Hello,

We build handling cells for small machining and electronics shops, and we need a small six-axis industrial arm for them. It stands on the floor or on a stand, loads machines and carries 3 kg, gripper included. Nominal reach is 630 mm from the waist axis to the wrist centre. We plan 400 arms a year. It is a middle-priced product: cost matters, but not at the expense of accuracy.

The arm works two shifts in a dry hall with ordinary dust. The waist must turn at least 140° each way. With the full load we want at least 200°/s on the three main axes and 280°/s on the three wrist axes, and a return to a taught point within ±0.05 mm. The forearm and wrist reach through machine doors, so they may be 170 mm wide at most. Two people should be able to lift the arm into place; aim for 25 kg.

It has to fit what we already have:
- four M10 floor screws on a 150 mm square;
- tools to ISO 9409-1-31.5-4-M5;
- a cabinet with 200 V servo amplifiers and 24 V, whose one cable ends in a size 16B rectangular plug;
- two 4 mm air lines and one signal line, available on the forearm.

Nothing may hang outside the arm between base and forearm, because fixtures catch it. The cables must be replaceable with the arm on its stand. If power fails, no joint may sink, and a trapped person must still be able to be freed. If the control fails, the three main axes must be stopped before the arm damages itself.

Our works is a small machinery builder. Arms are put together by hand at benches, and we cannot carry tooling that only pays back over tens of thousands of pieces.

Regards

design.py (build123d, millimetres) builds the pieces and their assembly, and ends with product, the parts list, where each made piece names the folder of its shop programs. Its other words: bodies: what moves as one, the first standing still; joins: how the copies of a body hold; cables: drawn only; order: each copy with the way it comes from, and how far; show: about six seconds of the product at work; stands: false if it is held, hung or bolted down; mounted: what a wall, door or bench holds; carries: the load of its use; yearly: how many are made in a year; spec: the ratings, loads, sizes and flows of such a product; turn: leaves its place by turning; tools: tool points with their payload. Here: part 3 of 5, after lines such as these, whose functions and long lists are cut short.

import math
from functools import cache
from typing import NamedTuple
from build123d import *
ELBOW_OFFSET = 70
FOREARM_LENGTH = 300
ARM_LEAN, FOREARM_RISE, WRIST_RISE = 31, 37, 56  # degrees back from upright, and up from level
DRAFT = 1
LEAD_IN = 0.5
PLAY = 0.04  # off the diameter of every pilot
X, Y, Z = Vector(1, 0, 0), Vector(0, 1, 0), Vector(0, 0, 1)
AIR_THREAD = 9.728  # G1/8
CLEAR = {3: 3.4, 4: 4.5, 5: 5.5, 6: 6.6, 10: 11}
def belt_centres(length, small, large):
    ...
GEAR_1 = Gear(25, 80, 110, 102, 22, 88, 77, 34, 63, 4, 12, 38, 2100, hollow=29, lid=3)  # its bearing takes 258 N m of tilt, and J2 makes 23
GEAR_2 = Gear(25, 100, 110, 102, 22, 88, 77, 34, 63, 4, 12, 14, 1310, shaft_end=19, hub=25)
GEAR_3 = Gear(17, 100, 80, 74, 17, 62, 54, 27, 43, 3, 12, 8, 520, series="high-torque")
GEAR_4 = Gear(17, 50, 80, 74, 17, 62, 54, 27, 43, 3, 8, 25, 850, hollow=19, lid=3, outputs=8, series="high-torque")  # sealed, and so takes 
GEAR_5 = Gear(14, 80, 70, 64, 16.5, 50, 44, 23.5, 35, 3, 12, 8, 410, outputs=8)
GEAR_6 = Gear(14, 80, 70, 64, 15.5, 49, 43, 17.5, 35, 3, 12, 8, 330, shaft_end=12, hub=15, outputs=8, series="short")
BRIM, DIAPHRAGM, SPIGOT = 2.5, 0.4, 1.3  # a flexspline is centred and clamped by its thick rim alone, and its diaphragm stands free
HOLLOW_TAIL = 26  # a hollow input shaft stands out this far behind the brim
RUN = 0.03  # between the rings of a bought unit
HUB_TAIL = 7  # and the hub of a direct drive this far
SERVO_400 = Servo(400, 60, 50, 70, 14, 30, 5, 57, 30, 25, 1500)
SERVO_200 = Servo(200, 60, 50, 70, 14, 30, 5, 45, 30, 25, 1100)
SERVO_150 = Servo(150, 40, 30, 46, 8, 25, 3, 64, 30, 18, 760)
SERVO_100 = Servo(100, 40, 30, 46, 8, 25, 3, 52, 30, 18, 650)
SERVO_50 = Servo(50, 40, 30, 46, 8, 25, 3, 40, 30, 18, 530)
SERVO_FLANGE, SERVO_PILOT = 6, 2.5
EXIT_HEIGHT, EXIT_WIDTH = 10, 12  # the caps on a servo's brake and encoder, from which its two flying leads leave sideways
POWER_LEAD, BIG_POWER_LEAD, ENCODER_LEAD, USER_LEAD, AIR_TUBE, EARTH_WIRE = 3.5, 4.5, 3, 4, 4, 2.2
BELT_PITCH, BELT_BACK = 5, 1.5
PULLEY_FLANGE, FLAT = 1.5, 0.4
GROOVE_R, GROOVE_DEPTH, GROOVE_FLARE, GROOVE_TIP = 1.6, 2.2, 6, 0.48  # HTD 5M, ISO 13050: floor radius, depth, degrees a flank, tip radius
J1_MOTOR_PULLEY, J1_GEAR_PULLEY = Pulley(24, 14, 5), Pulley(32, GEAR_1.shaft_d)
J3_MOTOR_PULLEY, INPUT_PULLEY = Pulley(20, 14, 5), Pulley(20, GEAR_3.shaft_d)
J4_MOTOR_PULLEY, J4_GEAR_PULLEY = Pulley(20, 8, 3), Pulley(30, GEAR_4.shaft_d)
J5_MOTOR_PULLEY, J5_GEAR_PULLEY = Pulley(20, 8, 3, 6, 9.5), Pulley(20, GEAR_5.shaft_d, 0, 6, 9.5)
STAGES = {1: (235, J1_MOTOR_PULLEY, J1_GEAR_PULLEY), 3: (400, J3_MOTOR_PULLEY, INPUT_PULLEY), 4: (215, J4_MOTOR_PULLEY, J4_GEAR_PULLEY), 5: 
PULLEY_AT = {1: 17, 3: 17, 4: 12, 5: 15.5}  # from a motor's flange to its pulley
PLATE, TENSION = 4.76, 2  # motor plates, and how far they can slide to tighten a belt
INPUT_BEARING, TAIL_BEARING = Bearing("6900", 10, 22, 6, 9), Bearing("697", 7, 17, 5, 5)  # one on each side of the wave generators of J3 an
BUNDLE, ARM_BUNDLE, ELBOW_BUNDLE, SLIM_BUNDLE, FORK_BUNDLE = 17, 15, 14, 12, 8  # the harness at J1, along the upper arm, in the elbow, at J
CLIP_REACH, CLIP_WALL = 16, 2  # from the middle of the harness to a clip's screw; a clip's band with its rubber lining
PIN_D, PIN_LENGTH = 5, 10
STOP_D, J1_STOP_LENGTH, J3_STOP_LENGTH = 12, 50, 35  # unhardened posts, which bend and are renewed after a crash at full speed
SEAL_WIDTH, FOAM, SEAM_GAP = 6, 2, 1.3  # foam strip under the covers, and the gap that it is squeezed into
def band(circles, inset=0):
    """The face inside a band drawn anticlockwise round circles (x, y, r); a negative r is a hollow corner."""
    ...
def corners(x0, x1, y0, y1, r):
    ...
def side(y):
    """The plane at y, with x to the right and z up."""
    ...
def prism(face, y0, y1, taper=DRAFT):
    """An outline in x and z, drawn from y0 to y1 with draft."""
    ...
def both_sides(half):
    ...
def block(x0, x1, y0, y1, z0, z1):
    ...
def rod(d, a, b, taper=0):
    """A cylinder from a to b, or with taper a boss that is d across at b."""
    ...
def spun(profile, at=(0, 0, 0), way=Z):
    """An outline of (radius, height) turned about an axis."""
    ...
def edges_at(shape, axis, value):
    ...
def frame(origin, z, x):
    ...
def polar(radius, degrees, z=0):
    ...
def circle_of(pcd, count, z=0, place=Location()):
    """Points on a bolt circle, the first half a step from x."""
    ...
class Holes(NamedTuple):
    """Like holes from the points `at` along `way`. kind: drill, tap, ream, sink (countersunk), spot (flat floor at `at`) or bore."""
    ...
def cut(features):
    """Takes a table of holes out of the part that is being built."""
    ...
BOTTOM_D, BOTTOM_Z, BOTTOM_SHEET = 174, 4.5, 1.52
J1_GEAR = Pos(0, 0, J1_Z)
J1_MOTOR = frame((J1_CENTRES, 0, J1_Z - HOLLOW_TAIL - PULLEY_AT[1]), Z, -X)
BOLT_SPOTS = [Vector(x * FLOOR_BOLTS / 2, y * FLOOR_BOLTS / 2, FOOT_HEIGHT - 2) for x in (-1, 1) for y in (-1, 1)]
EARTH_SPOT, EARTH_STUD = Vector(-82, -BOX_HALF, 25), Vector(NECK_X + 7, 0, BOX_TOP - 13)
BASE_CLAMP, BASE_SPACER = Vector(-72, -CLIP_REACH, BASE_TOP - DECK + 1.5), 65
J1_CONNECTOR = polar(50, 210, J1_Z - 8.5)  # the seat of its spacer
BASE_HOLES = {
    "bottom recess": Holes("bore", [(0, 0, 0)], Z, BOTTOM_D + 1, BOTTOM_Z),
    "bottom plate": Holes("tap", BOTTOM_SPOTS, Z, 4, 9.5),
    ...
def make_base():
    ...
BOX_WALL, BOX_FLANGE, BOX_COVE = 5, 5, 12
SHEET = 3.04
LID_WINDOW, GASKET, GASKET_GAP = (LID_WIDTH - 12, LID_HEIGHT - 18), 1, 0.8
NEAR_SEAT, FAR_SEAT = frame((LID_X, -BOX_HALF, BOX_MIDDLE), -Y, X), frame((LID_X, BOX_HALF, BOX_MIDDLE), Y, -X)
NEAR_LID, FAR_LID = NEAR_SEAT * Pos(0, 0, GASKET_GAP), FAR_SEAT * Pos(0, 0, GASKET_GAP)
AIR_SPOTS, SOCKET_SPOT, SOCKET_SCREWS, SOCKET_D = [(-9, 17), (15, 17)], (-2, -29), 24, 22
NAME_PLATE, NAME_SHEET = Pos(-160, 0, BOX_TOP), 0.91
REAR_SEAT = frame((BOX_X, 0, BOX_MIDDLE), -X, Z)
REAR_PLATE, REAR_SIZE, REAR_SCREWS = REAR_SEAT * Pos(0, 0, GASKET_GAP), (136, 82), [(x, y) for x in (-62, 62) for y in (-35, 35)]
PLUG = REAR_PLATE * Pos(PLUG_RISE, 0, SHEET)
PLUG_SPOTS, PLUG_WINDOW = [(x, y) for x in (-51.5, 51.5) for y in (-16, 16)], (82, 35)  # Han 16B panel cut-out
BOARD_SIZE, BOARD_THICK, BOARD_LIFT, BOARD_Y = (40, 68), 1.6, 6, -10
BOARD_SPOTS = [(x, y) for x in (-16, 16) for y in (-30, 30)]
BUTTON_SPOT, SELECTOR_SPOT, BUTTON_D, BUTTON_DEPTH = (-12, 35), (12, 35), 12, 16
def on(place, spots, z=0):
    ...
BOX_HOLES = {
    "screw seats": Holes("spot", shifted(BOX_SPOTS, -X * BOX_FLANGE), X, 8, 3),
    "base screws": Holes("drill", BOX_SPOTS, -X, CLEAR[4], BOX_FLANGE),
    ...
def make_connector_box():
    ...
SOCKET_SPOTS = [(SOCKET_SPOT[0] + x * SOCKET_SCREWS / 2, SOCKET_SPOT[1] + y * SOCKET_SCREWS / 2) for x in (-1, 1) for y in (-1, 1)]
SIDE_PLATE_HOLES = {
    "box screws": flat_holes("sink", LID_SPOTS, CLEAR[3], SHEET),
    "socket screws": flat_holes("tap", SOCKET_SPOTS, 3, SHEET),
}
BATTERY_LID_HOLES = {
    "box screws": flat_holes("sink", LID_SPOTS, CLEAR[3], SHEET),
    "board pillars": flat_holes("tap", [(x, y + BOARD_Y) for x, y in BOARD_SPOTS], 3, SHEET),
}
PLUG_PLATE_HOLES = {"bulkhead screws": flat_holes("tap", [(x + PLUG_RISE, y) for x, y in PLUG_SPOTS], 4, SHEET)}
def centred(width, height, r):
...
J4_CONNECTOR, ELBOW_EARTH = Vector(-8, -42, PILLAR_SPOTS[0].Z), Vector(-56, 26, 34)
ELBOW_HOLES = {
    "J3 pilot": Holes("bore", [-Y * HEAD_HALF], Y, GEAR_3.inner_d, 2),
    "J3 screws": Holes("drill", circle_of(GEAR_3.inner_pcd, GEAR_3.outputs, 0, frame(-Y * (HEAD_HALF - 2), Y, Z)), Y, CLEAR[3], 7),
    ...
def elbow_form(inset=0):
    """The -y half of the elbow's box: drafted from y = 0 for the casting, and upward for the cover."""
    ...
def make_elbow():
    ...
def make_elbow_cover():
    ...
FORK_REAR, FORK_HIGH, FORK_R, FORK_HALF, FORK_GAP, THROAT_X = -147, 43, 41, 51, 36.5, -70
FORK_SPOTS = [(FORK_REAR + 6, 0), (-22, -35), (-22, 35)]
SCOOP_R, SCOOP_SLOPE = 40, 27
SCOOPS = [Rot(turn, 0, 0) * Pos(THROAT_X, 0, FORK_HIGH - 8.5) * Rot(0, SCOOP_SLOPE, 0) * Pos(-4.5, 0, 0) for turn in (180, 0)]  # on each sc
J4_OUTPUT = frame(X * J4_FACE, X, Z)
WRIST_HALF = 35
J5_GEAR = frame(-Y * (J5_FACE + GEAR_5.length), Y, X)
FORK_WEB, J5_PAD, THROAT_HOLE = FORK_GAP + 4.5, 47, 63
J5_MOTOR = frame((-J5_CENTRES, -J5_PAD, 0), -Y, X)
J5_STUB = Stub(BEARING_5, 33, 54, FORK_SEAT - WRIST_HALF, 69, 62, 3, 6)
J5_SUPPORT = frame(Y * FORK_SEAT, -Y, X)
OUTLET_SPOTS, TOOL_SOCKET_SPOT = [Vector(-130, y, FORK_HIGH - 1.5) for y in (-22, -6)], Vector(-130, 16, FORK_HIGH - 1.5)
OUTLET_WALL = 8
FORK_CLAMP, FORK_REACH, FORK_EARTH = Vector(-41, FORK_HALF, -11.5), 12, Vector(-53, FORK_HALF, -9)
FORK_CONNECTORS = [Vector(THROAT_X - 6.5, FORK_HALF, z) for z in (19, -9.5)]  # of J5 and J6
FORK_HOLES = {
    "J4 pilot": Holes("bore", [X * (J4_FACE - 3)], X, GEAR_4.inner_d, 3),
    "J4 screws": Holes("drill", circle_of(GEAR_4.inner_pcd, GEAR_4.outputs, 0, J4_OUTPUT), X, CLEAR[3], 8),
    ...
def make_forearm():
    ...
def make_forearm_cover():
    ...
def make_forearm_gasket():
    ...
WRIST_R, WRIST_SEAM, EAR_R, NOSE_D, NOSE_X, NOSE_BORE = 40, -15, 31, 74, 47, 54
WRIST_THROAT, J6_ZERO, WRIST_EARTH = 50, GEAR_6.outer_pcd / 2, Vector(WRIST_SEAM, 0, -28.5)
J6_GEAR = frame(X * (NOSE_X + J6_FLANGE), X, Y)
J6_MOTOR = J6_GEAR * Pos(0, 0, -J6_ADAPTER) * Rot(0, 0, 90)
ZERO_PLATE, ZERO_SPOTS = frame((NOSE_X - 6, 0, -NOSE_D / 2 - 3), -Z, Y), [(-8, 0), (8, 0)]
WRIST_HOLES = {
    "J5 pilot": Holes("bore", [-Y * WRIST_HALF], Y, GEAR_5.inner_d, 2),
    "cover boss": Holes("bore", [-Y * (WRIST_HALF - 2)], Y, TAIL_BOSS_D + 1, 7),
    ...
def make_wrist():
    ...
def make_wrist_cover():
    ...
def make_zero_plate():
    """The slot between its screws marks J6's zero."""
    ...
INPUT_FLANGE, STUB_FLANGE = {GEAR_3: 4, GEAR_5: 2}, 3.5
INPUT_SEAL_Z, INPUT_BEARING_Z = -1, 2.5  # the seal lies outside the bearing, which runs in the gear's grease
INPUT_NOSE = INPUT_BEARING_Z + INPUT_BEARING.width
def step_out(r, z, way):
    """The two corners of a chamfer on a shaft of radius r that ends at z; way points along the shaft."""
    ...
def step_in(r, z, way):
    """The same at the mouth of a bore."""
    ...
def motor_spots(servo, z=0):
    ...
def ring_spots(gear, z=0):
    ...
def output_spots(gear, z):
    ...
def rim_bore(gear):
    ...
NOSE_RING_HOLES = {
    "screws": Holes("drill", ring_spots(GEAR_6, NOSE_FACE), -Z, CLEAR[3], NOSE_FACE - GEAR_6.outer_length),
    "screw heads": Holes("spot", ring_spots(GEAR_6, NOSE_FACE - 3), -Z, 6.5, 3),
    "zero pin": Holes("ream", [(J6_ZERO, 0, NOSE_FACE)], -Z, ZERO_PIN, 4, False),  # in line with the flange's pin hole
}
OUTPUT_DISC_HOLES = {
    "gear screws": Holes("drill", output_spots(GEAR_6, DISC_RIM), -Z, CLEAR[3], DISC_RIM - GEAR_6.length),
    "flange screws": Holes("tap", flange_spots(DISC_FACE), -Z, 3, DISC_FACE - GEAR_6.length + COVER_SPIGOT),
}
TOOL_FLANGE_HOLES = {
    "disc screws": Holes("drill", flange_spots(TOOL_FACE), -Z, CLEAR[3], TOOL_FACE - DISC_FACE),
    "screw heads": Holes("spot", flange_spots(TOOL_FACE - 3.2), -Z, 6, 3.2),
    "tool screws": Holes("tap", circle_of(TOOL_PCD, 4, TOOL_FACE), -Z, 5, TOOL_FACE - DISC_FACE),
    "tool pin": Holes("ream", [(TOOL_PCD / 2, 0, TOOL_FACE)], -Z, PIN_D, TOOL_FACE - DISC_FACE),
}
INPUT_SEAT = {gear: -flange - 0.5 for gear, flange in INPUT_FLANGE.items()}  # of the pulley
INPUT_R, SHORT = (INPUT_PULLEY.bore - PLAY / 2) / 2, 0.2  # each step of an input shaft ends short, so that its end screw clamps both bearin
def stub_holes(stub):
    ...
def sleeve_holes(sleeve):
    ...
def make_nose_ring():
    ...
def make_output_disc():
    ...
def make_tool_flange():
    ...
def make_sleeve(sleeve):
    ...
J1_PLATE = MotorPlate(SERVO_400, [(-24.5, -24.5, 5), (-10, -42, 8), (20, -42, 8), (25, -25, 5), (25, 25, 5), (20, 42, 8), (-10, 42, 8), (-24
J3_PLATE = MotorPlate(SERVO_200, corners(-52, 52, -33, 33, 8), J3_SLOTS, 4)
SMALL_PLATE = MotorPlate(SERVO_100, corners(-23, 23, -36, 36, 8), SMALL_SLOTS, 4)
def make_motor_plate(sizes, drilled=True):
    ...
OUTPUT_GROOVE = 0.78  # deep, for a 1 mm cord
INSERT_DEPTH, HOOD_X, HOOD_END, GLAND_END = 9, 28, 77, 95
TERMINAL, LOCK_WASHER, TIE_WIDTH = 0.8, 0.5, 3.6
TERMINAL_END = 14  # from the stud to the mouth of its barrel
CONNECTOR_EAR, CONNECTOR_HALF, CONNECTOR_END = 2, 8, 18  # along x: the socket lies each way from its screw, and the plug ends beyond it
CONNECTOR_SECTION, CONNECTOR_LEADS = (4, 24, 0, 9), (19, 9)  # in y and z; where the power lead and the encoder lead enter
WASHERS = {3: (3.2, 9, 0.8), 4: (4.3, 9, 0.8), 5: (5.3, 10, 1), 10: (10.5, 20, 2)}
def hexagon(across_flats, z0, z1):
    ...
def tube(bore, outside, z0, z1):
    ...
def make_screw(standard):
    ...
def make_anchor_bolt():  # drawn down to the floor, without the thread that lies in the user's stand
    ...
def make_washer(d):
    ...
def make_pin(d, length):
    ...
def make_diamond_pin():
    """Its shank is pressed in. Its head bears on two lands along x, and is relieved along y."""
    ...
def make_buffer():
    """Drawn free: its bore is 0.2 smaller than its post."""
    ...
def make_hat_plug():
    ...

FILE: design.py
def make_rim_seal():
    """Foam strip round a cheek's rim, drawn at its free thickness."""
    rim = CHEEK_INSET + (RIM_SEAL_Y - CHEEK_Y) * math.tan(math.radians(DRAFT))
    return prism(band(CHEEK, rim - FOAM) - band(CHEEK, rim), -SEAL_WIDTH / 2, SEAL_WIDTH / 2, 0)


def make_elbow_seal():
    """Foam strip on the rim of the elbow's open top, drawn at its free thickness."""
    seam = prism(band(ELBOW_SEAM) - band(ELBOW_SEAM, ELBOW_FOAM), -70, 70, 0)
    return (both_sides(elbow_form(0.3)) & seam) - both_sides(elbow_form(0.3 + ELBOW_FOAM))


def make_ear_seal():
    """Foam strip round an ear of the wrist, drawn at its free thickness."""
    ring = Face(Wire.make_circle(EAR_R + FOAM)) - Face(Wire.make_circle(EAR_R))
    return prism(ring, -SEAL_WIDTH / 2, SEAL_WIDTH / 2, 0) & block(-50, WRIST_SEAM, -10, 10, -50, 50)


def make_bearing_ring(bearing, outer):  # balls and seals go with the outer ring
    """One ring of a thin-section ball bearing."""
    inside, outside, w = bearing.bore / 2, bearing.outer_d / 2, bearing.width
    track = inside + 0.32 * (outside - inside)
    race = [(track, 0), (track, 0.3 * w), (track - 0.5, 0.5 * w), (track, 0.7 * w), (track, w)]
    if outer:
        shield = inside + 0.7 * (outside - inside)
        return spun([(r + RUN, min(max(z, 0.3), w - 0.3)) for r, z in race] + [(shield, w - 0.3), (shield, w), *step_out(outside, w, -1)[::-1], *step_out(outside, 0, 1)[::-1], (shield, 0), (shield, 0.3)])
    return spun([*step_in(inside, 0, 1), *race, *step_in(inside, w, -1)])


def make_lip_seal(shaft, seat, width):
    """Drawn free: the rubber case is 0.2 larger than its seat, and the lip 0.2 smaller than its shaft."""
    r, outer = shaft / 2 - 0.1, seat / 2 + 0.1
    return spun([(r + 1, 0), (outer, 0), (outer, width), (outer - 1.2, width), (outer - 1.2, 1.2), (r + 1.8, 1.2), (r + 1.4, width - 1), (r, width - 1), (r, width - 2)])


def o_ring_bore(gear):
    return gear.outer_pcd - 14


def make_o_ring(gear):
    return Solid.make_torus(o_ring_bore(gear) / 2 + 0.75, 0.75)


def output_ring_bore(gear):
    return gear.cup_d + 2


def make_output_o_ring(gear):
    """For the groove in the gear's output face, inside the screws."""
    return Solid.make_torus(output_ring_bore(gear) / 2 + 0.5, 0.5)


def cam_top(gear):
    return gear.length - (gear.lid + 1 if gear.lid else 3)


def make_flexspline(gear):
    inside, cup, top = gear.cup_d / 2 - 0.6, gear.cup_d / 2, cam_top(gear) + 0.5
    rim = [(inside, 0)] if gear.hollow else [(inside, BRIM - DIAPHRAGM), (rim_bore(gear) / 2, BRIM - DIAPHRAGM), (rim_bore(gear) / 2, 0)]
    hat = spun([*rim, (gear.outer_d / 2 - 0.4, 0), (gear.outer_d / 2, 0.4), (gear.outer_d / 2, BRIM), (cup, BRIM), (cup, top), (inside, top)])
    if gear.hollow:
        hat += tube(gear.shaft_d + 2 * RUN, gear.outer_d - 26, -5, 0)
    else:
        hat -= tube(o_ring_bore(gear) - 0.5, o_ring_bore(gear) + 3.5, 0, 1.15)
    return hat.cut(*Holes("drill", ring_spots(gear), Z, CLEAR[gear.screw], BRIM).solids())


def roller_track(gear, gap):
    r, middle = gear.inner_d / 2 + gap, (BRIM + gear.outer_length) / 2
    return [(r, middle - 2 - gap), (r + 2, middle), (r, middle + 2 + gap)]


def make_output_bearing(gear):
    r, outer = gear.inner_d / 2 + RUN, gear.outer_d / 2
    ring = spun([(r, BRIM), *roller_track(gear, RUN), (r, gear.outer_length), (outer - 0.4, gear.outer_length), (outer, gear.outer_length - 0.4), (outer, BRIM + 0.4), (outer - 0.4, BRIM)])
    return ring.cut(*Holes("drill", ring_spots(gear), Z, CLEAR[gear.screw], gear.outer_length).solids())


def output_depth(gear):
    return 4.5 if gear.series == "short" else 3 * gear.screw + 1


def make_circular_spline(gear):
    r, teeth, end, top = gear.inner_d / 2, gear.cup_d / 2 + RUN, gear.length, cam_top(gear)
    if gear.hollow:
        face = [*step_out(r - PLAY / 4, end, -1), (gear.shaft_d / 2 + RUN, end), (gear.shaft_d / 2 + RUN, end - gear.lid), (teeth, end - gear.lid)]
    else:
        face = [*step_out(r - PLAY / 4, end, -1), (teeth, end)]
    ring = spun([(teeth + 1, BRIM + 1), (r, BRIM + 1), *roller_track(gear, 0), *face, (teeth, top - 9), (teeth + 1, top - 9)])
    if not gear.hollow:
        ring -= tube(output_ring_bore(gear) - 0.3, output_ring_bore(gear) + 2.4, end - OUTPUT_GROOVE, end)
    return ring.cut(*(rod(gear.screw, p, p - Z * output_depth(gear)) for p in output_spots(gear, end)))

def make_wave_generator(gear, key=0):
    cam, top, r = gear.cup_d / 2 - 0.6 - RUN, cam_top(gear), gear.shaft_d / 2
    if gear.hollow:
        shaft = spun([(gear.hollow / 2, -HOLLOW_TAIL), *step_out(r - PLAY / 4, -HOLLOW_TAIL, 1), (r - PLAY / 4, 0.1), (r + 2, 0.1), (r + 2, top - 8), (cam, top - 8), (cam, top), (r + 2, top), (r + 2, top + 0.9), (r, top + 0.9), (r, gear.length - 0.5), (gear.hollow / 2, gear.length - 0.5)])
        return shaft - block(r - FLAT, r + 1, -9, 9, -HOLLOW_TAIL, J1_GEAR_PULLEY.length - HOLLOW_TAIL)
    if not key:  # its hub is clamped between the inner rings of the input shaft's bearings
        hub, tail = r + 2.5, r + 1
        cam_plate = spun([(r, INPUT_NOSE), (hub, INPUT_NOSE), (hub, top - 8), (cam, top - 8), (cam, top), (hub, top), (hub, gear.length - 1.5), (tail, gear.length), (r, gear.length)])
        return cam_plate + block(r - FLAT + 0.01, r + 0.5, -2, 2, INPUT_NOSE + 1, gear.length - 1)
    hub, end, screw = gear.hub / 2, gear.shaft_end, end_screw(gear)  # the motor's key lies inside the hub, so it passes no seal
    seat = [(screw, top), (screw, end + 2), (CLEAR[screw] / 2, end + 2), (CLEAR[screw] / 2, end), (r, end)]
    cam_plate = spun([*step_in(r, -HUB_TAIL, 1), (hub - 1, -HUB_TAIL), (hub, 2.5 - HUB_TAIL), (hub, top - 8), (cam, top - 8), (cam, top), *seat])
    return cam_plate - block(0, key_top(gear.shaft_d, key) + 0.2, -key / 2, key / 2, -HUB_TAIL, end)


def key_top(shaft_d, key):
    return shaft_d / 2 + 0.4 * key  # DIN 6885


def end_screw(gear):
    return 5 if gear.shaft_d == 14 else 3


def servo_block(servo, z0, z1):
    """The square housing, with a flute in each corner for the flange screws."""
    with BuildPart() as piece:
        with BuildSketch(Plane.XY.offset(z0)):
            RectangleRounded(servo.frame, servo.frame, 4)
            with PolarLocations(servo.pcd / 2 + 6, 4, 45):
                SlotOverall(20, 8, mode=Mode.SUBTRACT)
            Circle(servo.pcd / 2 + 3.5, mode=Mode.INTERSECT)
        extrude(amount=z1 - z0)
    return piece.part


@cache
def make_stator(servo):
    flange = Solid.extrude(centred(servo.frame, servo.frame, 2), -Z * SERVO_FLANGE) & rod(servo.pcd + (10 if servo.frame == 60 else 7.5), Z, -Z * 9)
    case = servo_block(servo, -servo.stator, -SERVO_FLANGE) + flange + rod(servo.pilot_d - PLAY / 2, (0, 0, 0), Z * SERVO_PILOT)
    room = [rod(servo.shaft_d + 2 * RUN, Z * 5, -Z * servo.stator), rod(0.55 * servo.frame + 1, -Z * 9.9, Z * (5.9 - servo.stator))]
    return case.cut(*room, *Holes("drill", motor_spots(servo), -Z, CLEAR[4], SERVO_FLANGE - 0.5).solids())


@cache
def make_rotor(servo):
    r, pack, end, rear = (servo.shaft_d - PLAY / 2) / 2, 0.275 * servo.frame, servo.shaft_length, -servo.stator - servo.brake
    discs = [(r, -servo.stator - 4), (pack, -servo.stator - 4), (pack, -servo.stator - 7), (r, -servo.stator - 7), (r, rear - 4), (pack, rear - 4), (pack, rear - 5), (0, rear - 5)]
    shaft = spun([(0, end), (r - LEAD_IN, end), (r, end - LEAD_IN), (r, -10), (pack, -10), (pack, 6 - servo.stator), (r, 6 - servo.stator), *discs])
    key = block(r - 1, key_top(servo.shaft_d, servo.key), 0.01 - servo.key / 2, servo.key / 2 - 0.01, end - 13, end - 1)
    tap = 5 if servo.frame == 60 else 3
    return shaft + key - rod(tap, Z * end, Z * (end - 2.5 * tap))


def lead_exit(servo, encoder):
    """Where a flying lead leaves its cap, and the way that it goes."""
    way = Y if servo.frame == 60 else -Y
    at = Vector(servo.frame / 2 + (3 if encoder else 6.5), 0, -servo.stator - servo.brake + (-7 if encoder else 7.5))
    return at if servo.frame == 60 else at + way * EXIT_WIDTH / 2, way


def exit_cap(servo, encoder):
    (at, way), length = lead_exit(servo, encoder), 10 if encoder else 13
    sides = sorted((at.Y, at.Y - way.Y * EXIT_WIDTH))
    return Solid.extrude(Pos(0, 0, at.Z - length / 2) * band(corners(0.3 * servo.frame + 1, servo.frame / 2 + EXIT_HEIGHT, *sides, 3.4)), Z * length)


@cache
def make_brake(servo):
    top = -servo.stator
    case = servo_block(servo, top - servo.brake, top) + exit_cap(servo, False)
    return case.cut(rod(servo.shaft_d + 1, Z * top, Z * (top - servo.brake)), rod(0.55 * servo.frame + 2, Z * (top - 3.8), Z * (top - 7.2)))


@cache
def make_encoder(servo):
    top = -servo.stator - servo.brake
    case = rod(0.95 * servo.frame, Z * top, Z * (top - servo.encoder))
    return case.chamfer(2, None, edges_at(case, Z, top - servo.encoder)) + exit_cap(servo, True) - rod(0.55 * servo.frame + 2, Z * top, Z * (top - 8))


def connector_nose(play):
    """What enters the socket: one corner is keyed."""
    y0, y1, z0, z1 = (v + s * (1.2 + play) for v, s in zip(CONNECTOR_SECTION, (1, -1, 1, -1)))
    key = [(y0, z0), (y1, z0), (y1, z1 - 2), (y1 - 2, z1), (y0, z1)]
    return Solid.extrude(Plane.YZ * Face(Wire.make_polygon(key)), X * CONNECTOR_HALF)


def connector_body(x0, x1):
    return Solid.extrude(Plane.YZ.offset(x0) * band(corners(*CONNECTOR_SECTION, 1)), X * (x1 - x0))


def make_motor_socket():
    """On the harness, held by one screw through its ear."""
    ear = Solid.extrude(band([(0, 0, 4), (0, 4, 4)]), Z * CONNECTOR_EAR) - rod(CLEAR[3], -Z, Z * 5)
    return connector_body(-CONNECTOR_HALF, CONNECTOR_HALF) + ear - connector_nose(0)


def make_motor_plug():  # its latch is drawn without the hook
    """On a servo's flying leads."""
    middle, top = sum(CONNECTOR_LEADS) / 2, CONNECTOR_SECTION[-1]
    return connector_body(CONNECTOR_HALF, CONNECTOR_END) + connector_nose(0.1) + block(2, CONNECTOR_END - 1, middle - 2, middle + 2, top, top + 1.5)


def tip_radius(pulley):
    return round(pulley.teeth * BELT_PITCH / math.tau - 0.57, 2)  # HTD 5M: the pitch line lies 0.57 outside the tips


def set_screw_z(pulley):
    return (pulley.length + PULLEY_FLANGE) / 2


def set_screw_ways(pulley):
    """Each in a groove, about a quarter turn apart."""
    return X, polar(1, round(pulley.teeth / 4) * 360 / pulley.teeth)


def pulley_holes(pulley):
    tip = tip_radius(pulley)
    return {f"set screw {k + 1}": Holes("tap", [way * tip + Z * set_screw_z(pulley)], -way, 3, tip - pulley.bore / 2) for k, way in enumerate(set_screw_ways(pulley))}


def make_pulley(pulley):
    tip = tip_radius(pulley)
    floor = tip - GROOVE_DEPTH + GROOVE_R
    with BuildPart() as wheel:
        with BuildSketch() as teeth:
            Circle(tip)
            with PolarLocations(floor, pulley.teeth):
                add(band([(0, 0, GROOVE_R), (2, 0, GROOVE_R + 2 * math.sin(math.radians(GROOVE_FLARE)))]), mode=Mode.SUBTRACT)
            fillet(teeth.vertices().filter_by(lambda v: math.hypot(v.X, v.Y) > tip - 0.01), GROOVE_TIP)
        extrude(amount=pulley.length)
        Cylinder(tip + 2.5, PULLEY_FLANGE, align=(Align.CENTER, Align.CENTER, Align.MIN))
        add(spun([(0, 0), *step_in(pulley.bore / 2, 0, 1)[::-1], *step_in(pulley.bore / 2, pulley.length, -1)[::-1], (0, pulley.length)]), mode=Mode.SUBTRACT)
        if pulley.key:
            Box(key_top(pulley.bore, pulley.key) + 0.2, pulley.key, pulley.length, align=(Align.MIN, Align.CENTER, Align.MIN), mode=Mode.SUBTRACT)
        cut(pulley_holes(pulley))
    return wheel.part


def make_belt(length, small, large):  # toothed all round, but drawn so on the free spans only
    """Round two pulleys, the motor's on the origin."""
    centres = belt_centres(length, small, large)
    wheels = [(x, 0, tip_radius(pulley) + 0.02) for x, pulley in ((0, small), (centres, large))]
    (_, _, r), (_, _, r_large) = wheels
    lean = math.degrees(math.asin((r_large - r) / centres))
    with BuildPart() as belt:
        with BuildSketch():
            add(band(wheels, -BELT_BACK))
            add(band(wheels), mode=Mode.SUBTRACT)
            with Locations(*(Rot(0, 0, s * lean) * Pos(centres / 2, s * (r - 0.4)) for s in (-1, 1))):
                with GridLocations(BELT_PITCH, 1, int((centres - 26) / BELT_PITCH) + 1, 1):
                    Circle(1.5)
        extrude(amount=small.belt / 2, both=True)
    return belt.part


def pillar_threads(d, length):
    """How long a hexagon spacer's stud is, and how deep its tapped end."""
    return (7, 9) if d == 4 else (5, 7) if length > 10 else (3, 5)


def make_pillar(d, length):
    stud, depth = pillar_threads(d, length)
    return hexagon({3: 5.5, 4: 7}[d], 0, length) + rod(d, (0, 0, 0), -Z * stud) - rod(d, Z * length, Z * (length - depth))


def make_cable_clip(bundle, reach):  # band and rubber lining are drawn as one
    """P-clip: the screw on the origin, the loop `reach` along x."""
    loop = Plane.XZ * tube(bundle, bundle + 2 * CLIP_WALL, -5, 5).moved(Pos(reach, bundle / 2 + CLIP_WALL, 0))
    return loop + block(-4, reach, -5, 5, 0, 1) - rod(CLEAR[3], -Z, Z * 2)


def make_cable_tie(held, half_shell=0):  # drawn without its head
    """Round the circles (x, y, r) that it holds, and round a half shell of that radius on their -x side."""

    def filled(grow):
        body = Solid.extrude(band(held, -grow), Z * TIE_WIDTH)
        return body + (rod(2 * (half_shell + grow), (0, 0, 0), Z * TIE_WIDTH) & block(-50, 0, -50, 50, 0, TIE_WIDTH)) if half_shell else body

    return filled(1) - filled(0)


SHELL_R, SAG = J4_SLEEVE.pilot / 2, (J4_SLEEVE.bore - SLIM_BUNDLE) / 2
SLEEVE_TIE = [(0, 0.3 - SHELL_R, 0.3), (-SAG, 0, SLIM_BUNDLE / 2), (0, SHELL_R - 0.3, 0.3)]
TIED_LEADS = [(s * 1.65, -(SERVO_50.frame + d) / 2, d / 2) for s, d in ((1, POWER_LEAD), (-1, ENCODER_LEAD))]  # J6's, on the side of its brake that faces the stub
MOTOR_CORNERS = [(p.X, p.Y, 1) for turn in range(0, 360, 90) for p in on(Rot(0, 0, turn), [(19, 14.4), (14.4, 19)])]
MOTOR_TIE = [*MOTOR_CORNERS[:6], *TIED_LEADS[::-1], *MOTOR_CORNERS[6:]]


def make_ring_terminal():
    return tube(4.3, 8, 0, TERMINAL) + block(3, TERMINAL_END, -2, 2, 0, TERMINAL) + block(8, TERMINAL_END, -2.6, 2.6, 0, 3.2)


def make_lock_washer():  # drawn flat, without its teeth
    return tube(4.3, 8, 0, LOCK_WASHER)


def make_air_inlet():
    return (hexagon(14, 0, 8) + rod(12, Z * 8, Z * 16) + rod(AIR_THREAD, (0, 0, 0), -Z * 8) + rod(8.4, -Z * 8, -Z * 16)).cut(rod(8.6, Z * 16, Z * 8), rod(3, Z * 9, -Z * 16))


def make_inlet_nut():
    return hexagon(14, -4, 0) - rod(AIR_THREAD, Z, -Z * 5)


def make_air_outlet():
    return (hexagon(10, 0, 7) + rod(8, (0, 0, 0), -Z * OUTLET_WALL) + rod(6.5, -Z * OUTLET_WALL, -Z * 13)).cut(rod(5, Z * 7, Z), rod(2.5, Z * 2, -Z * 13))


def make_user_socket():
    flange = Solid.extrude(centred(SOCKET_SCREWS + 7, SOCKET_SCREWS + 7, 3), Z * 2)
    shell = spun([(0, -12), (SOCKET_D / 2, -12), (SOCKET_D / 2, 8), (12, 8), (12, 17), (10, 17), (10, 8), (0, 8)])
    screws = [rod(CLEAR[3], (x - SOCKET_SPOT[0], y - SOCKET_SPOT[1], 0), (x - SOCKET_SPOT[0], y - SOCKET_SPOT[1], 2)) for x, y in SOCKET_SPOTS]
    return (flange + shell + [rod(1.5, p, p + Z * 7) for p in circle_of(12, 8, 8)]).cut(*screws)


def make_tool_socket():
    return hexagon(15, 0, 3) + rod(12, -Z * 8, Z * 11) + rod(10, -Z * 8, -Z * 13) - rod(8.4, Z * 11, Z * 5)


def make_button():  # a sprung push button, drawn as one piece
    """Its guard ring stands 4 above the cap, so that only a fingertip presses it."""
    return spun([(0, -BUTTON_DEPTH), (BUTTON_D / 2, -BUTTON_DEPTH), (BUTTON_D / 2, 0), (9, 0), (9, 8), (7.5, 8), (7.5, 2), (4.5, 2), (4.5, 4), (0, 4)])


def make_selector():  # a rotary switch, drawn as one piece
    """Off and the six axes, with its dial and knob."""
    ticks = [Rot(0, 0, 30 * k) * block(8, 10.5, -0.25, 0.25, 0.7, 1) for k in range(7)]
    body = spun([(0, -BUTTON_DEPTH), (BUTTON_D / 2, -BUTTON_DEPTH), (BUTTON_D / 2, 0), (11, 0), (11, 1), (7, 1), (6.5, 6), (0, 6)])
    return body.cut(*ticks) + Solid.extrude(Pos(0, 0, 6) * centred(12, 4, 1), Z * 6)


def make_button_nut():
    return hexagon(14, -2, 0) - rod(BUTTON_D, Z, -Z * 3)


def make_bulkhead():  # the levers are drawn shut and fixed
    """Han 16B panel housing with its insert and two levers."""
    flange = Solid.extrude(centred(113, 43, 3), Z * 4).cut(*(rod(CLEAR[4], (x, y, 0), (x, y, 4)) for x, y in PLUG_SPOTS))
    housing = flange + Solid.extrude(centred(93, 43, 4), Z * HOOD_X) + block(-39, 39, -17, 17, -INSERT_DEPTH, 0)
    lever = [(18, 17, 5), (42, 14, 4), (45, HOOD_X + 3, 2), (21, HOOD_X + 7, 5)]
    levers = [Rot(0, 0, turn) * prism(band(lever), s * 21.5, s * 23.5, 0) for turn in (0, 180) for s in (-1, 1)]
    return (housing + levers).cut(*(rod(5, (x, -30, HOOD_X + 6), (x, 30, HOOD_X + 6)) for x in (-20, 20)))


def make_hood():
    hood = prism(band([(-44.5, HOOD_X + 2, 2), (44.5, HOOD_X + 2, 2), (35, HOOD_END - 3, 3), (-35, HOOD_END - 3, 3)]), -21.5, 21.5, 0)
    return hood + [rod(5, (x, -25.5, HOOD_X + 6), (x, 25.5, HOOD_X + 6)) for x in (-20, 20)]


def make_gland():
    return hexagon(30, HOOD_END, HOOD_END + 5) + rod(27, Z * HOOD_END, Z * (HOOD_END + 8)) + hexagon(30, HOOD_END + 8, GLAND_END - 3) + spun([(0, GLAND_END - 3), (14, GLAND_END - 3), (11.5, GLAND_END), (0, GLAND_END)])


def make_robot_cable():
    # A limp cable that runs on to the cabinet, drawn stiff and as far as the floor behind the base
    with BuildPart() as cable:
        with BuildLine() as way:
            Spline((0, 0, GLAND_END), (-18, 14, 140), (-46, 48, 143), (-62, 100, 110), (-66.5, 160, 55), tangents=(Z, (0, 1, -1)))
        with BuildSketch(Plane.XY.offset(GLAND_END)):
            Circle(9)
        sweep(path=way.line)
    return cable.part


def make_throat_plug():
    """A rubber cup whose bead springs out behind the wall."""
    r = THROAT_HOLE / 2
    return spun([(0, 1.5), (r + 2, 1.5), (r + 2, 0), (r, 0), (r, -9.5), (r + 0.8, -10), (r - 0.5, -12.5), (r - 2, -12.5), (r - 2, -0.5), (0, -0.5)])


def make_stop_pad():
    """Drawn as it lies in its scoop."""
    return (Plane.YZ * tube(2 * SCOOP_R - 6, 2 * SCOOP_R, -4, 4)).moved(Pos(0, 0, SCOOP_R)) & block(-4, 4, -8, 8, 0, 5)


ARM = Pos(SHOULDER) * Rot(0, -ARM_LEAN, 0)
HOUSING = Pos((ARM * Pos(ELBOW)).position) * Rot(0, -FOREARM_RISE, 0)
FOREARM = HOUSING * Pos(FOREARM_LENGTH, 0, ELBOW_OFFSET)
WRIST = Pos(FOREARM.position) * Rot(0, -WRIST_RISE, 0)
LINKS = {"base": Location(), "turret": Location(), "arm": ARM, "elbow": HOUSING, "forearm": FOREARM, "wrist": WRIST}
FLIP = Rot(180, 0, 0)
G1, G2, G3, G4, G5, G6 = J1_GEAR, J2_GEAR, ARM * J3_GEAR, HOUSING * J4_GEAR, FOREARM * J5_GEAR, WRIST * J6_GEAR
POSE = {1: 0, 2: -ARM_LEAN, 3: ARM_LEAN - FOREARM_RISE, 4: 0, 5: FOREARM_RISE - WRIST_RISE, 6: 0}
OUTPUTS = {1: G1, 2: G2 * Rot(0, 0, -POSE[2]), 3: G3 * Rot(0, 0, POSE[3]), 4: G4, 5: G5 * Rot(0, 0, POSE[5]), 6: G6}
PLATE_1, PLATE_3, PLATE_4, PLATE_5 = J1_MOTOR, ARM * J3_MOTOR, HOUSING * J4_MOTOR, FOREARM * J5_MOTOR
M1, M2, M3, M4, M5, M6 = PLATE_1, J2_MOTOR, PLATE_3, PLATE_4, PLATE_5 * Rot(0, 0, 90), WRIST * J6_MOTOR
MOTOR_PULLEYS = {k: motor * Pos(0, 0, PULLEY_AT[k]) for k, motor in ((1, M1), (4, M4))} | {k: motor * Pos(0, 0, PULLEY_AT[k] + STAGES[k][1].length) * FLIP for k, motor in ((3, M3), (5, M5))}
GEAR_PULLEYS = {k: gear * Pos(0, 0, STAGES[k][2].length - HOLLOW_TAIL) * FLIP for k, gear in ((1, G1), (4, G4))} | {k: place * Pos(0, 0, INPUT_SEAT[gear]) * FLIP for k, place, gear in ((3, G3, GEAR_3), (5, G5, GEAR_5))}
BELT_PLACES = {k: place * Pos(0, 0, PULLEY_AT[k] + STAGES[k][1].length / 2) for k, place in ((1, PLATE_1), (3, PLATE_3), (4, PLATE_4), (5, PLATE_5))}
TAILS = [G3 * Pos(0, 0, GEAR_3.length), G5 * Pos(0, 0, GEAR_5.length)]
TAIL_ENDS = [tail * Pos(0, 0, TAIL_BEARING.width) for tail in TAILS]
STUB_2, STUB_3, STUB_5 = ARM * J2_SUPPORT, ARM * J3_SUPPORT, FOREARM * J5_SUPPORT
BOARD = FAR_LID * Pos(0, BOARD_Y, -BOARD_LIFT) * Rot(0, 180, 0)
SOCKET = NEAR_LID * Pos(*SOCKET_SPOT, SHEET)
SLEEVE_1, SLEEVE_4 = Pos(0, 0, HUB_TOP), FOREARM * J4_OUTPUT * Pos(0, 0, 8)
BASE_CLIP, TURRET_CLIP, ELBOW_CLIP = frame(BASE_CLAMP - Z * BASE_SPACER, -Z, Y), frame(TURRET_CLAMP - X * TURRET_SPACER, -X, Y), HOUSING * frame(ELBOW_CLAMP, Z, Y)
HATCH_PLATE = HATCH * Pos(0, 0, GASKET_GAP)
CONNECTORS = {  # the link that carries each servo's connector, and its place: the harness enters from -x
    1: ("base", frame(J1_CONNECTOR - Z * BASE_SPACER, -Z, X)),
    2: ("turret", frame(J2_CONNECTOR + Z * TURRET_SPACER, Z, Y)),
    3: ("arm", ARM * frame(J3_CONNECTOR, Y, Z)),
    4: ("elbow", HOUSING * frame(J4_CONNECTOR, Z, X)),
    5: ("forearm", FOREARM * frame(FORK_CONNECTORS[0], Y, X)),
    6: ("forearm", FOREARM * frame(FORK_CONNECTORS[1], Y, X)),
}
EARTH_STUDS = {  # on bare seats, the terminal's barrel along x
    "base": frame(EARTH_STUD, -X, -Z),
    "turret": frame(TURRET_EARTH, Z, polar(1, -50)),
    "arm": ARM * frame(ARM_EARTH, Y, X),
    "elbow": HOUSING * frame(ELBOW_EARTH, Z, -Y),
    "forearm": FOREARM * frame(FORK_EARTH, Y, -X),
    "wrist": WRIST * frame(WRIST_EARTH, -X, Y),
}
EARTH_HEADS = [stud * Pos(0, 0, TERMINAL + LOCK_WASHER) for stud in EARTH_STUDS.values()]
STOP_PADS = [FOREARM * place for place in SCOOPS]
# A diamond pin clocks the turret on its pilot, and another the support cheek on its dowel; the lands of each lie across the line between the two
DIAMOND_PINS = [frame(SKIRT_DOWEL - Z * PIN_LENGTH / 2, Z, Z.cross(SKIRT_DOWEL)), ARM * frame(BRIDGE_DOWELS[1] - Y * PIN_LENGTH / 2, Y, Z)]


def heads(place, points, out, lift=0):
    """Places for screws whose heads bear `lift` above the points and face `out`."""
    return [place * Plane(Vector(p) + out * lift, z_dir=out).location for p in points]


def over(place, holes, lift=0):
    return heads(place, holes.at, -holes.way, lift)


def bottomed(place, holes):
    return over(place, holes, -holes.depth)


def set_screws(place, pulley, on_flat):
    """One bears on the key or flat, the other a quarter turn on."""
    round_side = (pulley.bore - PLAY / 2) / 2
    tip = key_top(pulley.bore, pulley.key) if pulley.key else on_flat
    return [head for r, way in zip((tip, round_side), set_screw_ways(pulley)) for head in heads(place, [way * r + Z * set_screw_z(pulley)], way, 3)]


def slot_spots(sizes, z):
    return [(x, y, z) for x, y in sizes.slots]


WORLD = Location()
WASHER_3, WASHER_4, WASHER_5, WASHER_10 = (WASHERS[d][2] for d in (3, 4, 5, 10))
BUMPER_WASHERS = over(ARM, ARM_HOLES["bumper front"], STRAP) + over(ARM, ARM_HOLES["bumper rear"], STRAP)
SWITCHES = [FAR_LID * Pos(x, y, 0) for x, y in (BUTTON_SPOT, SELECTOR_SPOT)]
PLATE_WASHERS = {
    1: heads(PLATE_1, slot_spots(J1_PLATE, 0), -Z),
    3: heads(PLATE_3, slot_spots(J3_PLATE, PLATE), Z),
    4: heads(PLATE_4, slot_spots(SMALL_PLATE, 0), -Z),
    5: heads(PLATE_5, slot_spots(SMALL_PLATE, PLATE), Z),
}
# Screws on gears are of class 12.9, with 2 d or more of thread in a casting. The M3 among them are tightened to 1.5 N m, or 3.1 kN; the shortest thread, J5's, bears 5 kN.
# All but those of covers and plates go in with threadlocker, which also seals the gears' threads.
# Name: standard, the body that carries them (or one for each), places
SCREWS = {
    "Bottom screw": ("ISO7380 M4x8", "base", over(WORLD, BASE_HOLES["bottom plate"], BOTTOM_SHEET)),
    "Box screw": ("ISO4762 M4x12", "base", over(WORLD, BASE_HOLES["box screws"], BOX_FLANGE)),
    "Earth screw": ("ISO7380 M4x8", list(EARTH_STUDS)[:-1], EARTH_HEADS[:-1]),
    "Wrist earth screw": ("ISO7380 M4x8", "wrist", EARTH_HEADS[-1:]),
    "Connector screw": ("ISO7380 M3x8", [link for link, _ in CONNECTORS.values()], [place * Pos(0, 0, CONNECTOR_EAR) for _, place in CONNECTORS.values()]),
    "Side plate screw": ("ISO10642 M3x10", "base", over(NEAR_LID, SIDE_PLATE_HOLES["box screws"])),
    "Battery lid screw": ("ISO10642 M3x10", "base", over(FAR_LID, BATTERY_LID_HOLES["box screws"])),
    "Name plate screw": ("ISO7380 M3x5", "base", over(WORLD, BOX_HOLES["name plate"], NAME_SHEET)),
    "Plug plate screw": ("ISO4762 M4x10", "base", over(WORLD, BOX_HOLES["plug plate"], GASKET_GAP + SHEET)),
    "Bulkhead screw": ("ISO4762 M4x8", "base", over(REAR_PLATE, PLUG_PLATE_HOLES["bulkhead screws"], 4)),
    "Socket screw": ("ISO7380 M3x5", "base", over(NEAR_LID, SIDE_PLATE_HOLES["socket screws"], 2)),
    "Board screw": ("ISO7380 M3x5", "base", heads(BOARD, [(x, y, BOARD_THICK) for x, y in BOARD_SPOTS], Z)),
    "Base clip screw": ("ISO7380 M3x6", "base", [BASE_CLIP * Pos(0, 0, 1)]),
    "J1 gear screw": ("ISO4762 M4x30", "base", heads(G1, ring_spots(GEAR_1), Z, GEAR_1.outer_length)),
    "J1 motor screw": ("ISO4762 M4x10", "base", heads(M1, motor_spots(SERVO_400), -Z, SERVO_FLANGE)),
    "J1 plate screw": ("ISO4762 M5x16", "base", [p * Pos(0, 0, WASHER_5) for p in PLATE_WASHERS[1]]),
    "J1 motor set screw": ("ISO4026 M3x3", "J1 motor", set_screws(MOTOR_PULLEYS[1], J1_MOTOR_PULLEY, 0)),
    "J1 gear set screw": ("ISO4026 M3x3", "J1 input", set_screws(GEAR_PULLEYS[1], J1_GEAR_PULLEY, GEAR_1.shaft_d / 2 - FLAT)),
    "J1 output screw": ("ISO4762 M4x16", "turret", over(WORLD, SWING_HOLES["gear screws"])),
    "J1 sleeve screw": ("ISO4762 M3x10", "turret", over(SLEEVE_1, sleeve_holes(J1_SLEEVE)["screws"])),
    "Turret clip screw": ("ISO7380 M3x6", "turret", [TURRET_CLIP * Pos(0, 0, 1)]),
    "Bracket screw": ("ISO7380 M3x8", "turret", heads(WORLD, BRACKET_SPOTS, Z, BRACKET_SHEET)),
    "Hatch screw": ("ISO10642 M3x10", "turret", over(HATCH_PLATE, HATCH_HOLES["screws"])),
    "Turret front screw": ("ISO4762 M5x30", "turret", heads(WORLD, FRONT_SPOTS, Z, FRONT_SEAT - SKIRT_SEAM)),
    "Turret rear screw": ("ISO4762 M5x30", "turret", over(WORLD, TURRET_HOLES["rear seats"])),
    "Turret screw": ("ISO4762 M5x16", "turret", over(WORLD, SWING_HOLES["screw heads"])),
    "Index plate screw": ("ISO10642 M4x10", "turret", over(INDEX_PLATE, INDEX_HOLES["screws"])),
    "J2 gear screw": ("ISO4762 M4x40", "turret", heads(G2, ring_spots(GEAR_2), Z, GEAR_2.outer_length)),
    "J2 motor screw": ("ISO4762 M4x12", "turret", heads(M2, motor_spots(SERVO_400), -Z, SERVO_FLANGE)),
    "J2 end screw": ("ISO4762 M5x12", "J2 motor", [G2 * Pos(0, 0, GEAR_2.shaft_end + 2)]),
    "Guide screw": ("ISO10642 M3x8", "turret", over(GUIDE, GUIDE_HOLES["screws"])),
    "J2 output screw": ("ISO4762 M4x16", "arm", over(ARM, ARM_HOLES["J2 screws"])),
    "Bumper screw": ("ISO7380 M4x10", "arm", [p * Pos(0, 0, WASHER_4) for p in BUMPER_WASHERS]),
    "Cheek screw": ("ISO4762 M5x16", "arm", over(ARM, CHEEK_HOLES["bridge seats"])),
    "J2 stub screw": ("ISO4762 M4x10", "arm", over(STUB_2, stub_holes(J2_STUB)["screws"])),
    "J3 stub screw": ("ISO4762 M4x10", "arm", over(STUB_3, stub_holes(J3_STUB)["screws"])),
    "Arm clip screw": ("ISO7380 M3x6", "arm", over(ARM, CHEEK_HOLES["clamp screws"], 1)),
    "Belt cover screw": ("ISO4762 M3x10", "arm", over(ARM, ARM_HOLES["cover screws"], WELL_FLOOR)),
    "Cable cover screw": ("ISO4762 M3x10", "arm", over(ARM, CHEEK_HOLES["cover screws"], WELL_FLOOR)),
    "J3 gear screw": ("ISO4762 M3x30", "arm", heads(G3, ring_spots(GEAR_3), -Z, INPUT_FLANGE[GEAR_3])),
    "J3 motor screw": ("ISO4762 M4x10", "arm", heads(M3, motor_spots(SERVO_200), -Z, SERVO_FLANGE)),
    "J3 plate screw": ("ISO4762 M4x12", "arm", [p * Pos(0, 0, WASHER_4) for p in PLATE_WASHERS[3]]),
    "J3 motor set screw": ("ISO4026 M3x3", "J3 motor", set_screws(MOTOR_PULLEYS[3], J3_MOTOR_PULLEY, 0)),
    "J3 gear set screw": ("ISO4026 M3x3", "J3 input", set_screws(GEAR_PULLEYS[3], INPUT_PULLEY, INPUT_R - FLAT)),
    "J3 end screw": ("ISO7380 M3x8", "J3 input", [TAIL_ENDS[0] * Pos(0, 0, WASHER_3)]),
    "J3 output screw": ("ISO4762 M3x16", "elbow", over(HOUSING, ELBOW_HOLES["J3 screw seats"])),
    "Zero screw": ("ISO7380 M5x6", "elbow", over(HOUSING, ELBOW_HOLES["zero screw"])),
    "Elbow clip screw": ("ISO7380 M3x6", "elbow", [ELBOW_CLIP * Pos(0, 0, 1)]),
    "Elbow cover screw": ("ISO7380 M4x8", "elbow", over(HOUSING, ELBOW_HOLES["pillars"], PILLAR + WELL_FLOOR)),
    "J4 gear screw": ("ISO4762 M3x25", "elbow", heads(G4, ring_spots(GEAR_4), Z, GEAR_4.outer_length)),

    "J4 motor screw": ("ISO4762 M4x10", "elbow", heads(M4, motor_spots(SERVO_150), -Z, SERVO_FLANGE)),
    "J4 plate screw": ("ISO4762 M4x12", "elbow", [p * Pos(0, 0, WASHER_4) for p in PLATE_WASHERS[4]]),
    "J4 motor set screw": ("ISO4026 M3x3", "J4 motor", set_screws(MOTOR_PULLEYS[4], J4_MOTOR_PULLEY, 0)),
    "J4 gear set screw": ("ISO4026 M3x3", "J4 input", set_screws(GEAR_PULLEYS[4], J4_GEAR_PULLEY, GEAR_4.shaft_d / 2 - FLAT)),
    "J4 output screw": ("ISO4762 M3x16", "forearm", heads(FOREARM, FORK_HOLES["J4 screws"].at, X, 8)),
    "J4 sleeve screw": ("ISO4762 M3x10", "forearm", over(SLEEVE_4, sleeve_holes(J4_SLEEVE)["screws"])),
    "J5 stub screw": ("ISO4762 M3x10", "forearm", over(STUB_5, stub_holes(J5_STUB)["screws"])),
    "Forearm clip screw": ("ISO7380 M3x6", "forearm", heads(FOREARM, [FORK_CLAMP], Y, 1)),
    "Forearm cover screw": ("ISO4762 M3x20", "forearm", [p for s in (-1, 1) for p in heads(FOREARM, [(x, s * FORK_HALF, z) for x, z in FORK_SPOTS], Y * s, 13)]),
    "J5 gear screw": ("ISO4762 M3x25", "forearm", heads(G5, ring_spots(GEAR_5), -Z, INPUT_FLANGE[GEAR_5])),
    "J5 motor screw": ("ISO4762 M4x10", "forearm", heads(M5, motor_spots(SERVO_100), -Z, SERVO_FLANGE)),
    "J5 plate screw": ("ISO4762 M4x12", "forearm", [p * Pos(0, 0, WASHER_4) for p in PLATE_WASHERS[5]]),
    "J5 motor set screw": ("ISO4026 M3x3", "J5 motor", set_screws(MOTOR_PULLEYS[5], J5_MOTOR_PULLEY, 0)),
    "J5 gear set screw": ("ISO4026 M3x3", "J5 input", set_screws(GEAR_PULLEYS[5], J5_GEAR_PULLEY, INPUT_R - FLAT)),
    "J5 end screw": ("ISO7380 M3x8", "J5 input", [TAIL_ENDS[1] * Pos(0, 0, WASHER_3)]),
    "J5 output screw": ("ISO4762 M3x16", "wrist", over(WRIST, WRIST_HOLES["J5 screw seats"])),
    "Wrist cover screw": ("ISO4762 M3x8", "wrist", over(WRIST, WRIST_HOLES["cover screws"], WELL_FLOOR)),
    "Zero plate screw": ("ISO7380 M3x5", "wrist", over(WRIST, WRIST_HOLES["zero plate"], BOTTOM_SHEET)),
    "Nose screw": ("ISO4762 M3x30", "wrist", over(G6, NOSE_RING_HOLES["screw heads"])),
    "J6 motor screw": ("ISO4762 M4x12", "wrist", heads(M6, motor_spots(SERVO_50), -Z, SERVO_FLANGE)),
    "J6 end screw": ("ISO4762 M3x8", "J6 motor", [G6 * Pos(0, 0, GEAR_6.shaft_end + 2)]),
    "Disc screw": ("ISO7380 M3x6", "flange", over(G6, OUTPUT_DISC_HOLES["gear screws"])),
    "Flange screw": ("ISO4762 M3x10", "flange", over(G6, TOOL_FLANGE_HOLES["screw heads"])),
}


def screws(name):
    standard, _, places = SCREWS[name]
    return [place * make_screw(standard) for place in places]


def copies(piece, places):
    return [place * piece for place in places]


if __name__ == "__main__":
    input_seats = [gear * Pos(0, 0, INPUT_BEARING_Z) for gear in (G3, G5)]
    fork_sides = [FOREARM, FOREARM * FLIP]
    assembly = Compound(children=[
        WORLD * make_base(),  # Base-1
        WORLD * make_connector_box(),  # Connector box-1
        NEAR_LID * make_side_plate(),  # Side plate-1
        FAR_LID * make_battery_lid(),  # Battery lid-1
        *copies(make_plate_gasket(), [seat * Pos(0, 0, (GASKET_GAP - GASKET) / 2) for seat in (NEAR_SEAT, FAR_SEAT)]),  # Plate gasket
        REAR_PLATE * make_plug_plate(),  # Plug plate-1
        REAR_SEAT * Pos(0, 0, (GASKET_GAP - GASKET) / 2) * make_plug_gasket(),  # Plug gasket-1
        NAME_PLATE * make_name_plate(),  # Name plate-1
        Pos(0, 0, BOTTOM_Z - BOTTOM_SHEET) * make_bottom_plate(),  # Bottom plate-1
        BOARD * make_battery_board(),  # Battery board-1
        *copies(make_pillar(3, BOARD_LIFT), heads(BOARD, [(x, y, -BOARD_LIFT) for x, y in BOARD_SPOTS], Z)),  # Board pillar
        SWITCHES[0] * Pos(0, 0, SHEET) * make_button(),  # Release button-1
        SWITCHES[1] * Pos(0, 0, SHEET) * make_selector(),  # Axis selector-1
        *copies(make_button_nut(), SWITCHES),  # Button nut
        *[NEAR_LID * Pos(x, y, SHEET) * make_air_inlet() for x, y in AIR_SPOTS],  # Air inlet
        *[NEAR_LID * Pos(x, y, 0) * make_inlet_nut() for x, y in AIR_SPOTS],  # Inlet nut
        SOCKET * make_user_socket(),  # User socket-1
        PLUG * make_bulkhead(),  # Bulkhead-1
        PLUG * make_hood(),  # Hood-1
        PLUG * make_gland(),  # Gland-1
        PLUG * make_robot_cable(),  # Robot cable-1
        *copies(make_ring_terminal(), EARTH_STUDS.values()),  # Earth terminal
        *copies(make_lock_washer(), [stud * Pos(0, 0, TERMINAL) for stud in EARTH_STUDS.values()]),  # Earth washer
        *copies(make_motor_socket(), [place for _, place in CONNECTORS.values()]),  # Motor socket
        *copies(make_motor_plug(), [place for _, place in CONNECTORS.values()]),  # Motor plug
        *copies(make_washer(10), heads(WORLD, BOLT_SPOTS, Z)),  # Floor washer
        *copies(make_anchor_bolt(), heads(WORLD, BOLT_SPOTS, Z, WASHER_10)),  # Anchor bolt
        *copies(make_washer(5), PLATE_WASHERS[1]),  # J1 washer
        *copies(make_washer(4), PLATE_WASHERS[3] + PLATE_WASHERS[4] + PLATE_WASHERS[5]),  # Plate washer
        *copies(make_buffer(), over(WORLD, BASE_HOLES["stop post"]) + over(ARM, ARM_HOLES["stop post"])),  # Buffer
        bottomed(WORLD, BASE_HOLES["stop post"])[0] * make_pin(STOP_D, J1_STOP_LENGTH),  # Stop pin-1
        bottomed(ARM, ARM_HOLES["stop post"])[0] * make_pin(STOP_D, J3_STOP_LENGTH),  # J3 stop pin-1
        bottomed(ARM, ARM_HOLES["cheek dowels"])[0] * make_pin(PIN_D, PIN_LENGTH),  # Dowel-1
        *copies(make_diamond_pin(), DIAMOND_PINS),  # Diamond pin
        WORLD * make_swing_plate(),  # Swing plate-1
        WORLD * make_turret(),  # Turret-1
        INDEX_PLATE * make_index_plate(),  # Index plate-1
        HATCH_PLATE * make_hatch(),  # Hatch-1
        HATCH * Pos(0, 0, (GASKET_GAP - GASKET) / 2) * make_hatch_gasket(),  # Hatch gasket-1
        WORLD * make_cable_bracket(),  # Cable bracket-1
        SLEEVE_1 * make_sleeve(J1_SLEEVE),  # J1 sleeve-1
        GUIDE * make_cable_guide(),  # Cable guide-1
        ARM * make_upper_arm(),  # Upper arm-1
        ARM * make_bumper(),  # Bumper-1
        *copies(make_washer(4), BUMPER_WASHERS),  # Bumper washer
        over(ARM, ARM_HOLES["hat plug"])[0] * make_hat_plug(),  # Hat plug-1
        *copies(make_rim_seal(), [ARM * Pos(0, s * RIM_SEAL_Y, 0) for s in (-1, 1)]),  # Rim seal
        ARM * make_support_cheek(),  # Support cheek-1
        ARM * make_belt_cover(),  # Belt cover-1
        ARM * make_cable_cover(),  # Cable cover-1
        *copies(make_cable_clip(BUNDLE, CLIP_REACH), [BASE_CLIP, TURRET_CLIP]),  # Harness clip
        *copies(make_cable_clip(ARM_BUNDLE, CLIP_REACH), [ARM * frame(p, Y, -X) for p in CLAMP_SPOTS]),  # Arm clip
        ELBOW_CLIP * make_cable_clip(ELBOW_BUNDLE, CLIP_REACH),  # Elbow clip-1
        *copies(make_pillar(3, BASE_SPACER), heads(WORLD, [BASE_CLAMP, J1_CONNECTOR], -Z)),  # Base spacer
        *copies(make_pillar(3, TURRET_SPACER), over(WORLD, BRACKET_TAP) + heads(WORLD, [J2_CONNECTOR], Z)),  # Turret spacer
        HOUSING * make_elbow(),  # Elbow-1
        HOUSING * make_elbow_cover(),  # Elbow cover-1
        HOUSING * make_elbow_seal(),  # Elbow seal-1
        *copies(make_pillar(4, PILLAR), over(HOUSING, ELBOW_HOLES["pillars"])),  # Cover pillar
        FOREARM * make_forearm(),  # Forearm-1
        *copies(make_forearm_cover(), fork_sides),  # Forearm cover
        *copies(make_forearm_gasket(), [p * side(0.1 - FORK_HALF).location for p in fork_sides]),  # Forearm gasket
        SLEEVE_4 * make_sleeve(J4_SLEEVE),  # J4 sleeve-1
        SLEEVE_4 * Pos(0, 0, SLEEVE_HEAD + 0.5) * make_cable_tie(SLEEVE_TIE, SHELL_R),  # Sleeve tie-1
        FOREARM * frame(X * THROAT_X, X, Z) * make_throat_plug(),  # Throat plug-1
        *copies(make_stop_pad(), STOP_PADS),  # Stop pad
        FOREARM * frame(FORK_CLAMP, Y, -Z) * make_cable_clip(FORK_BUNDLE, FORK_REACH),  # Forearm clip-1
        *copies(make_air_outlet(), over(FOREARM, FORK_HOLES["air outlets"])),  # Air outlet
        FOREARM * Pos(TOOL_SOCKET_SPOT) * make_tool_socket(),  # Tool socket-1
        WRIST * make_wrist(),  # Wrist-1
        WRIST * make_wrist_cover(),  # Wrist cover-1
        *copies(make_ear_seal(), [WRIST * Pos(0, s * (WRIST_HALF - 4), 0) for s in (-1, 1)]),  # Ear seal
        M6 * Pos(0, 0, -SERVO_50.stator - 10) * make_cable_tie(MOTOR_TIE),  # Motor tie-1
        WRIST * ZERO_PLATE * make_zero_plate(),  # Zero plate-1
        G6 * make_nose_ring(),  # Nose ring-1
        G6 * make_output_disc(),  # Output disc-1
        G6 * make_tool_flange(),  # Tool flange-1
        M1 * make_stator(SERVO_400),  # J1 stator-1
        M1 * make_rotor(SERVO_400),  # J1 rotor-1
        M1 * make_brake(SERVO_400),  # J1 brake-1
        M1 * make_encoder(SERVO_400),  # J1 encoder-1
        G1 * make_flexspline(GEAR_1),  # J1 flexspline-1
        G1 * make_output_bearing(GEAR_1),  # J1 output bearing-1
        OUTPUTS[1] * make_circular_spline(GEAR_1),  # J1 circular spline-1
        G1 * make_wave_generator(GEAR_1),  # J1 wave generator-1
        M2 * make_stator(SERVO_400),  # J2 stator-1
        M2 * make_rotor(SERVO_400),  # J2 rotor-1
        M2 * make_brake(SERVO_400),  # J2 brake-1
        M2 * make_encoder(SERVO_400),  # J2 encoder-1
        G2 * make_flexspline(GEAR_2),  # J2 flexspline-1
        G2 * make_output_bearing(GEAR_2),  # J2 output bearing-1
        OUTPUTS[2] * make_circular_spline(GEAR_2),  # J2 circular spline-1
        G2 * Rot(0, 0, 180) * make_wave_generator(GEAR_2, SERVO_400.key),  # J2 wave generator-1
        M3 * make_stator(SERVO_200),  # J3 stator-1
        M3 * make_rotor(SERVO_200),  # J3 rotor-1
        M3 * make_brake(SERVO_200),  # J3 brake-1
        M3 * make_encoder(SERVO_200),  # J3 encoder-1
        G3 * make_flexspline(GEAR_3),  # J3 flexspline-1
        G3 * make_output_bearing(GEAR_3),  # J3 output bearing-1
        OUTPUTS[3] * make_circular_spline(GEAR_3),  # J3 circular spline-1
        G3 * make_wave_generator(GEAR_3),  # J3 wave generator-1
        M4 * make_stator(SERVO_150),  # J4 stator-1
        M4 * make_rotor(SERVO_150),  # J4 rotor-1
        M4 * make_brake(SERVO_150),  # J4 brake-1
        M4 * make_encoder(SERVO_150),  # J4 encoder-1
        G4 * make_flexspline(GEAR_4),  # J4 flexspline-1
        G4 * make_output_bearing(GEAR_4),  # J4 output bearing-1
        OUTPUTS[4] * make_circular_spline(GEAR_4),  # J4 circular spline-1
        G4 * make_wave_generator(GEAR_4),  # J4 wave generator-1
        M5 * make_stator(SERVO_100),  # J5 stator-1
        M5 * make_rotor(SERVO_100),  # J5 rotor-1
        M5 * make_brake(SERVO_100),  # J5 brake-1
        M5 * make_encoder(SERVO_100),  # J5 encoder-1
        G5 * make_flexspline(GEAR_5),  # J5 flexspline-1
        G5 * make_output_bearing(GEAR_5),  # J5 output bearing-1
        OUTPUTS[5] * make_circular_spline(GEAR_5),  # J5 circular spline-1
        G5 * make_wave_generator(GEAR_5),  # J5 wave generator-1
        M6 * make_stator(SERVO_50),  # J6 stator-1
        M6 * make_rotor(SERVO_50),  # J6 rotor-1
        M6 * make_brake(SERVO_50),  # J6 brake-1
        M6 * make_encoder(SERVO_50),  # J6 encoder-1
        G6 * make_flexspline(GEAR_6),  # J6 flexspline-1
        G6 * make_output_bearing(GEAR_6),  # J6 output bearing-1
        OUTPUTS[6] * make_circular_spline(GEAR_6),  # J6 circular spline-1
        G6 * Rot(0, 0, 90) * make_wave_generator(GEAR_6, SERVO_50.key),  # J6 wave generator-1
        PLATE_1 * make_motor_plate(J1_PLATE),  # J1 motor plate-1
        PLATE_3 * make_motor_plate(J3_PLATE),  # J3 motor plate-1
        *copies(make_motor_plate(SMALL_PLATE), [PLATE_4, PLATE_5]),  # Small motor plate
        MOTOR_PULLEYS[1] * make_pulley(J1_MOTOR_PULLEY),  # J1 motor pulley-1
        MOTOR_PULLEYS[3] * make_pulley(J3_MOTOR_PULLEY),  # J3 motor pulley-1
        MOTOR_PULLEYS[4] * make_pulley(J4_MOTOR_PULLEY),  # J4 motor pulley-1
        MOTOR_PULLEYS[5] * make_pulley(J5_MOTOR_PULLEY),  # J5 motor pulley-1
        GEAR_PULLEYS[1] * make_pulley(J1_GEAR_PULLEY),  # J1 gear pulley-1
        GEAR_PULLEYS[4] * make_pulley(J4_GEAR_PULLEY),  # J4 gear pulley-1
        GEAR_PULLEYS[3] * make_pulley(INPUT_PULLEY),  # Input pulley-1
        GEAR_PULLEYS[5] * make_pulley(J5_GEAR_PULLEY),  # J5 gear pulley-1
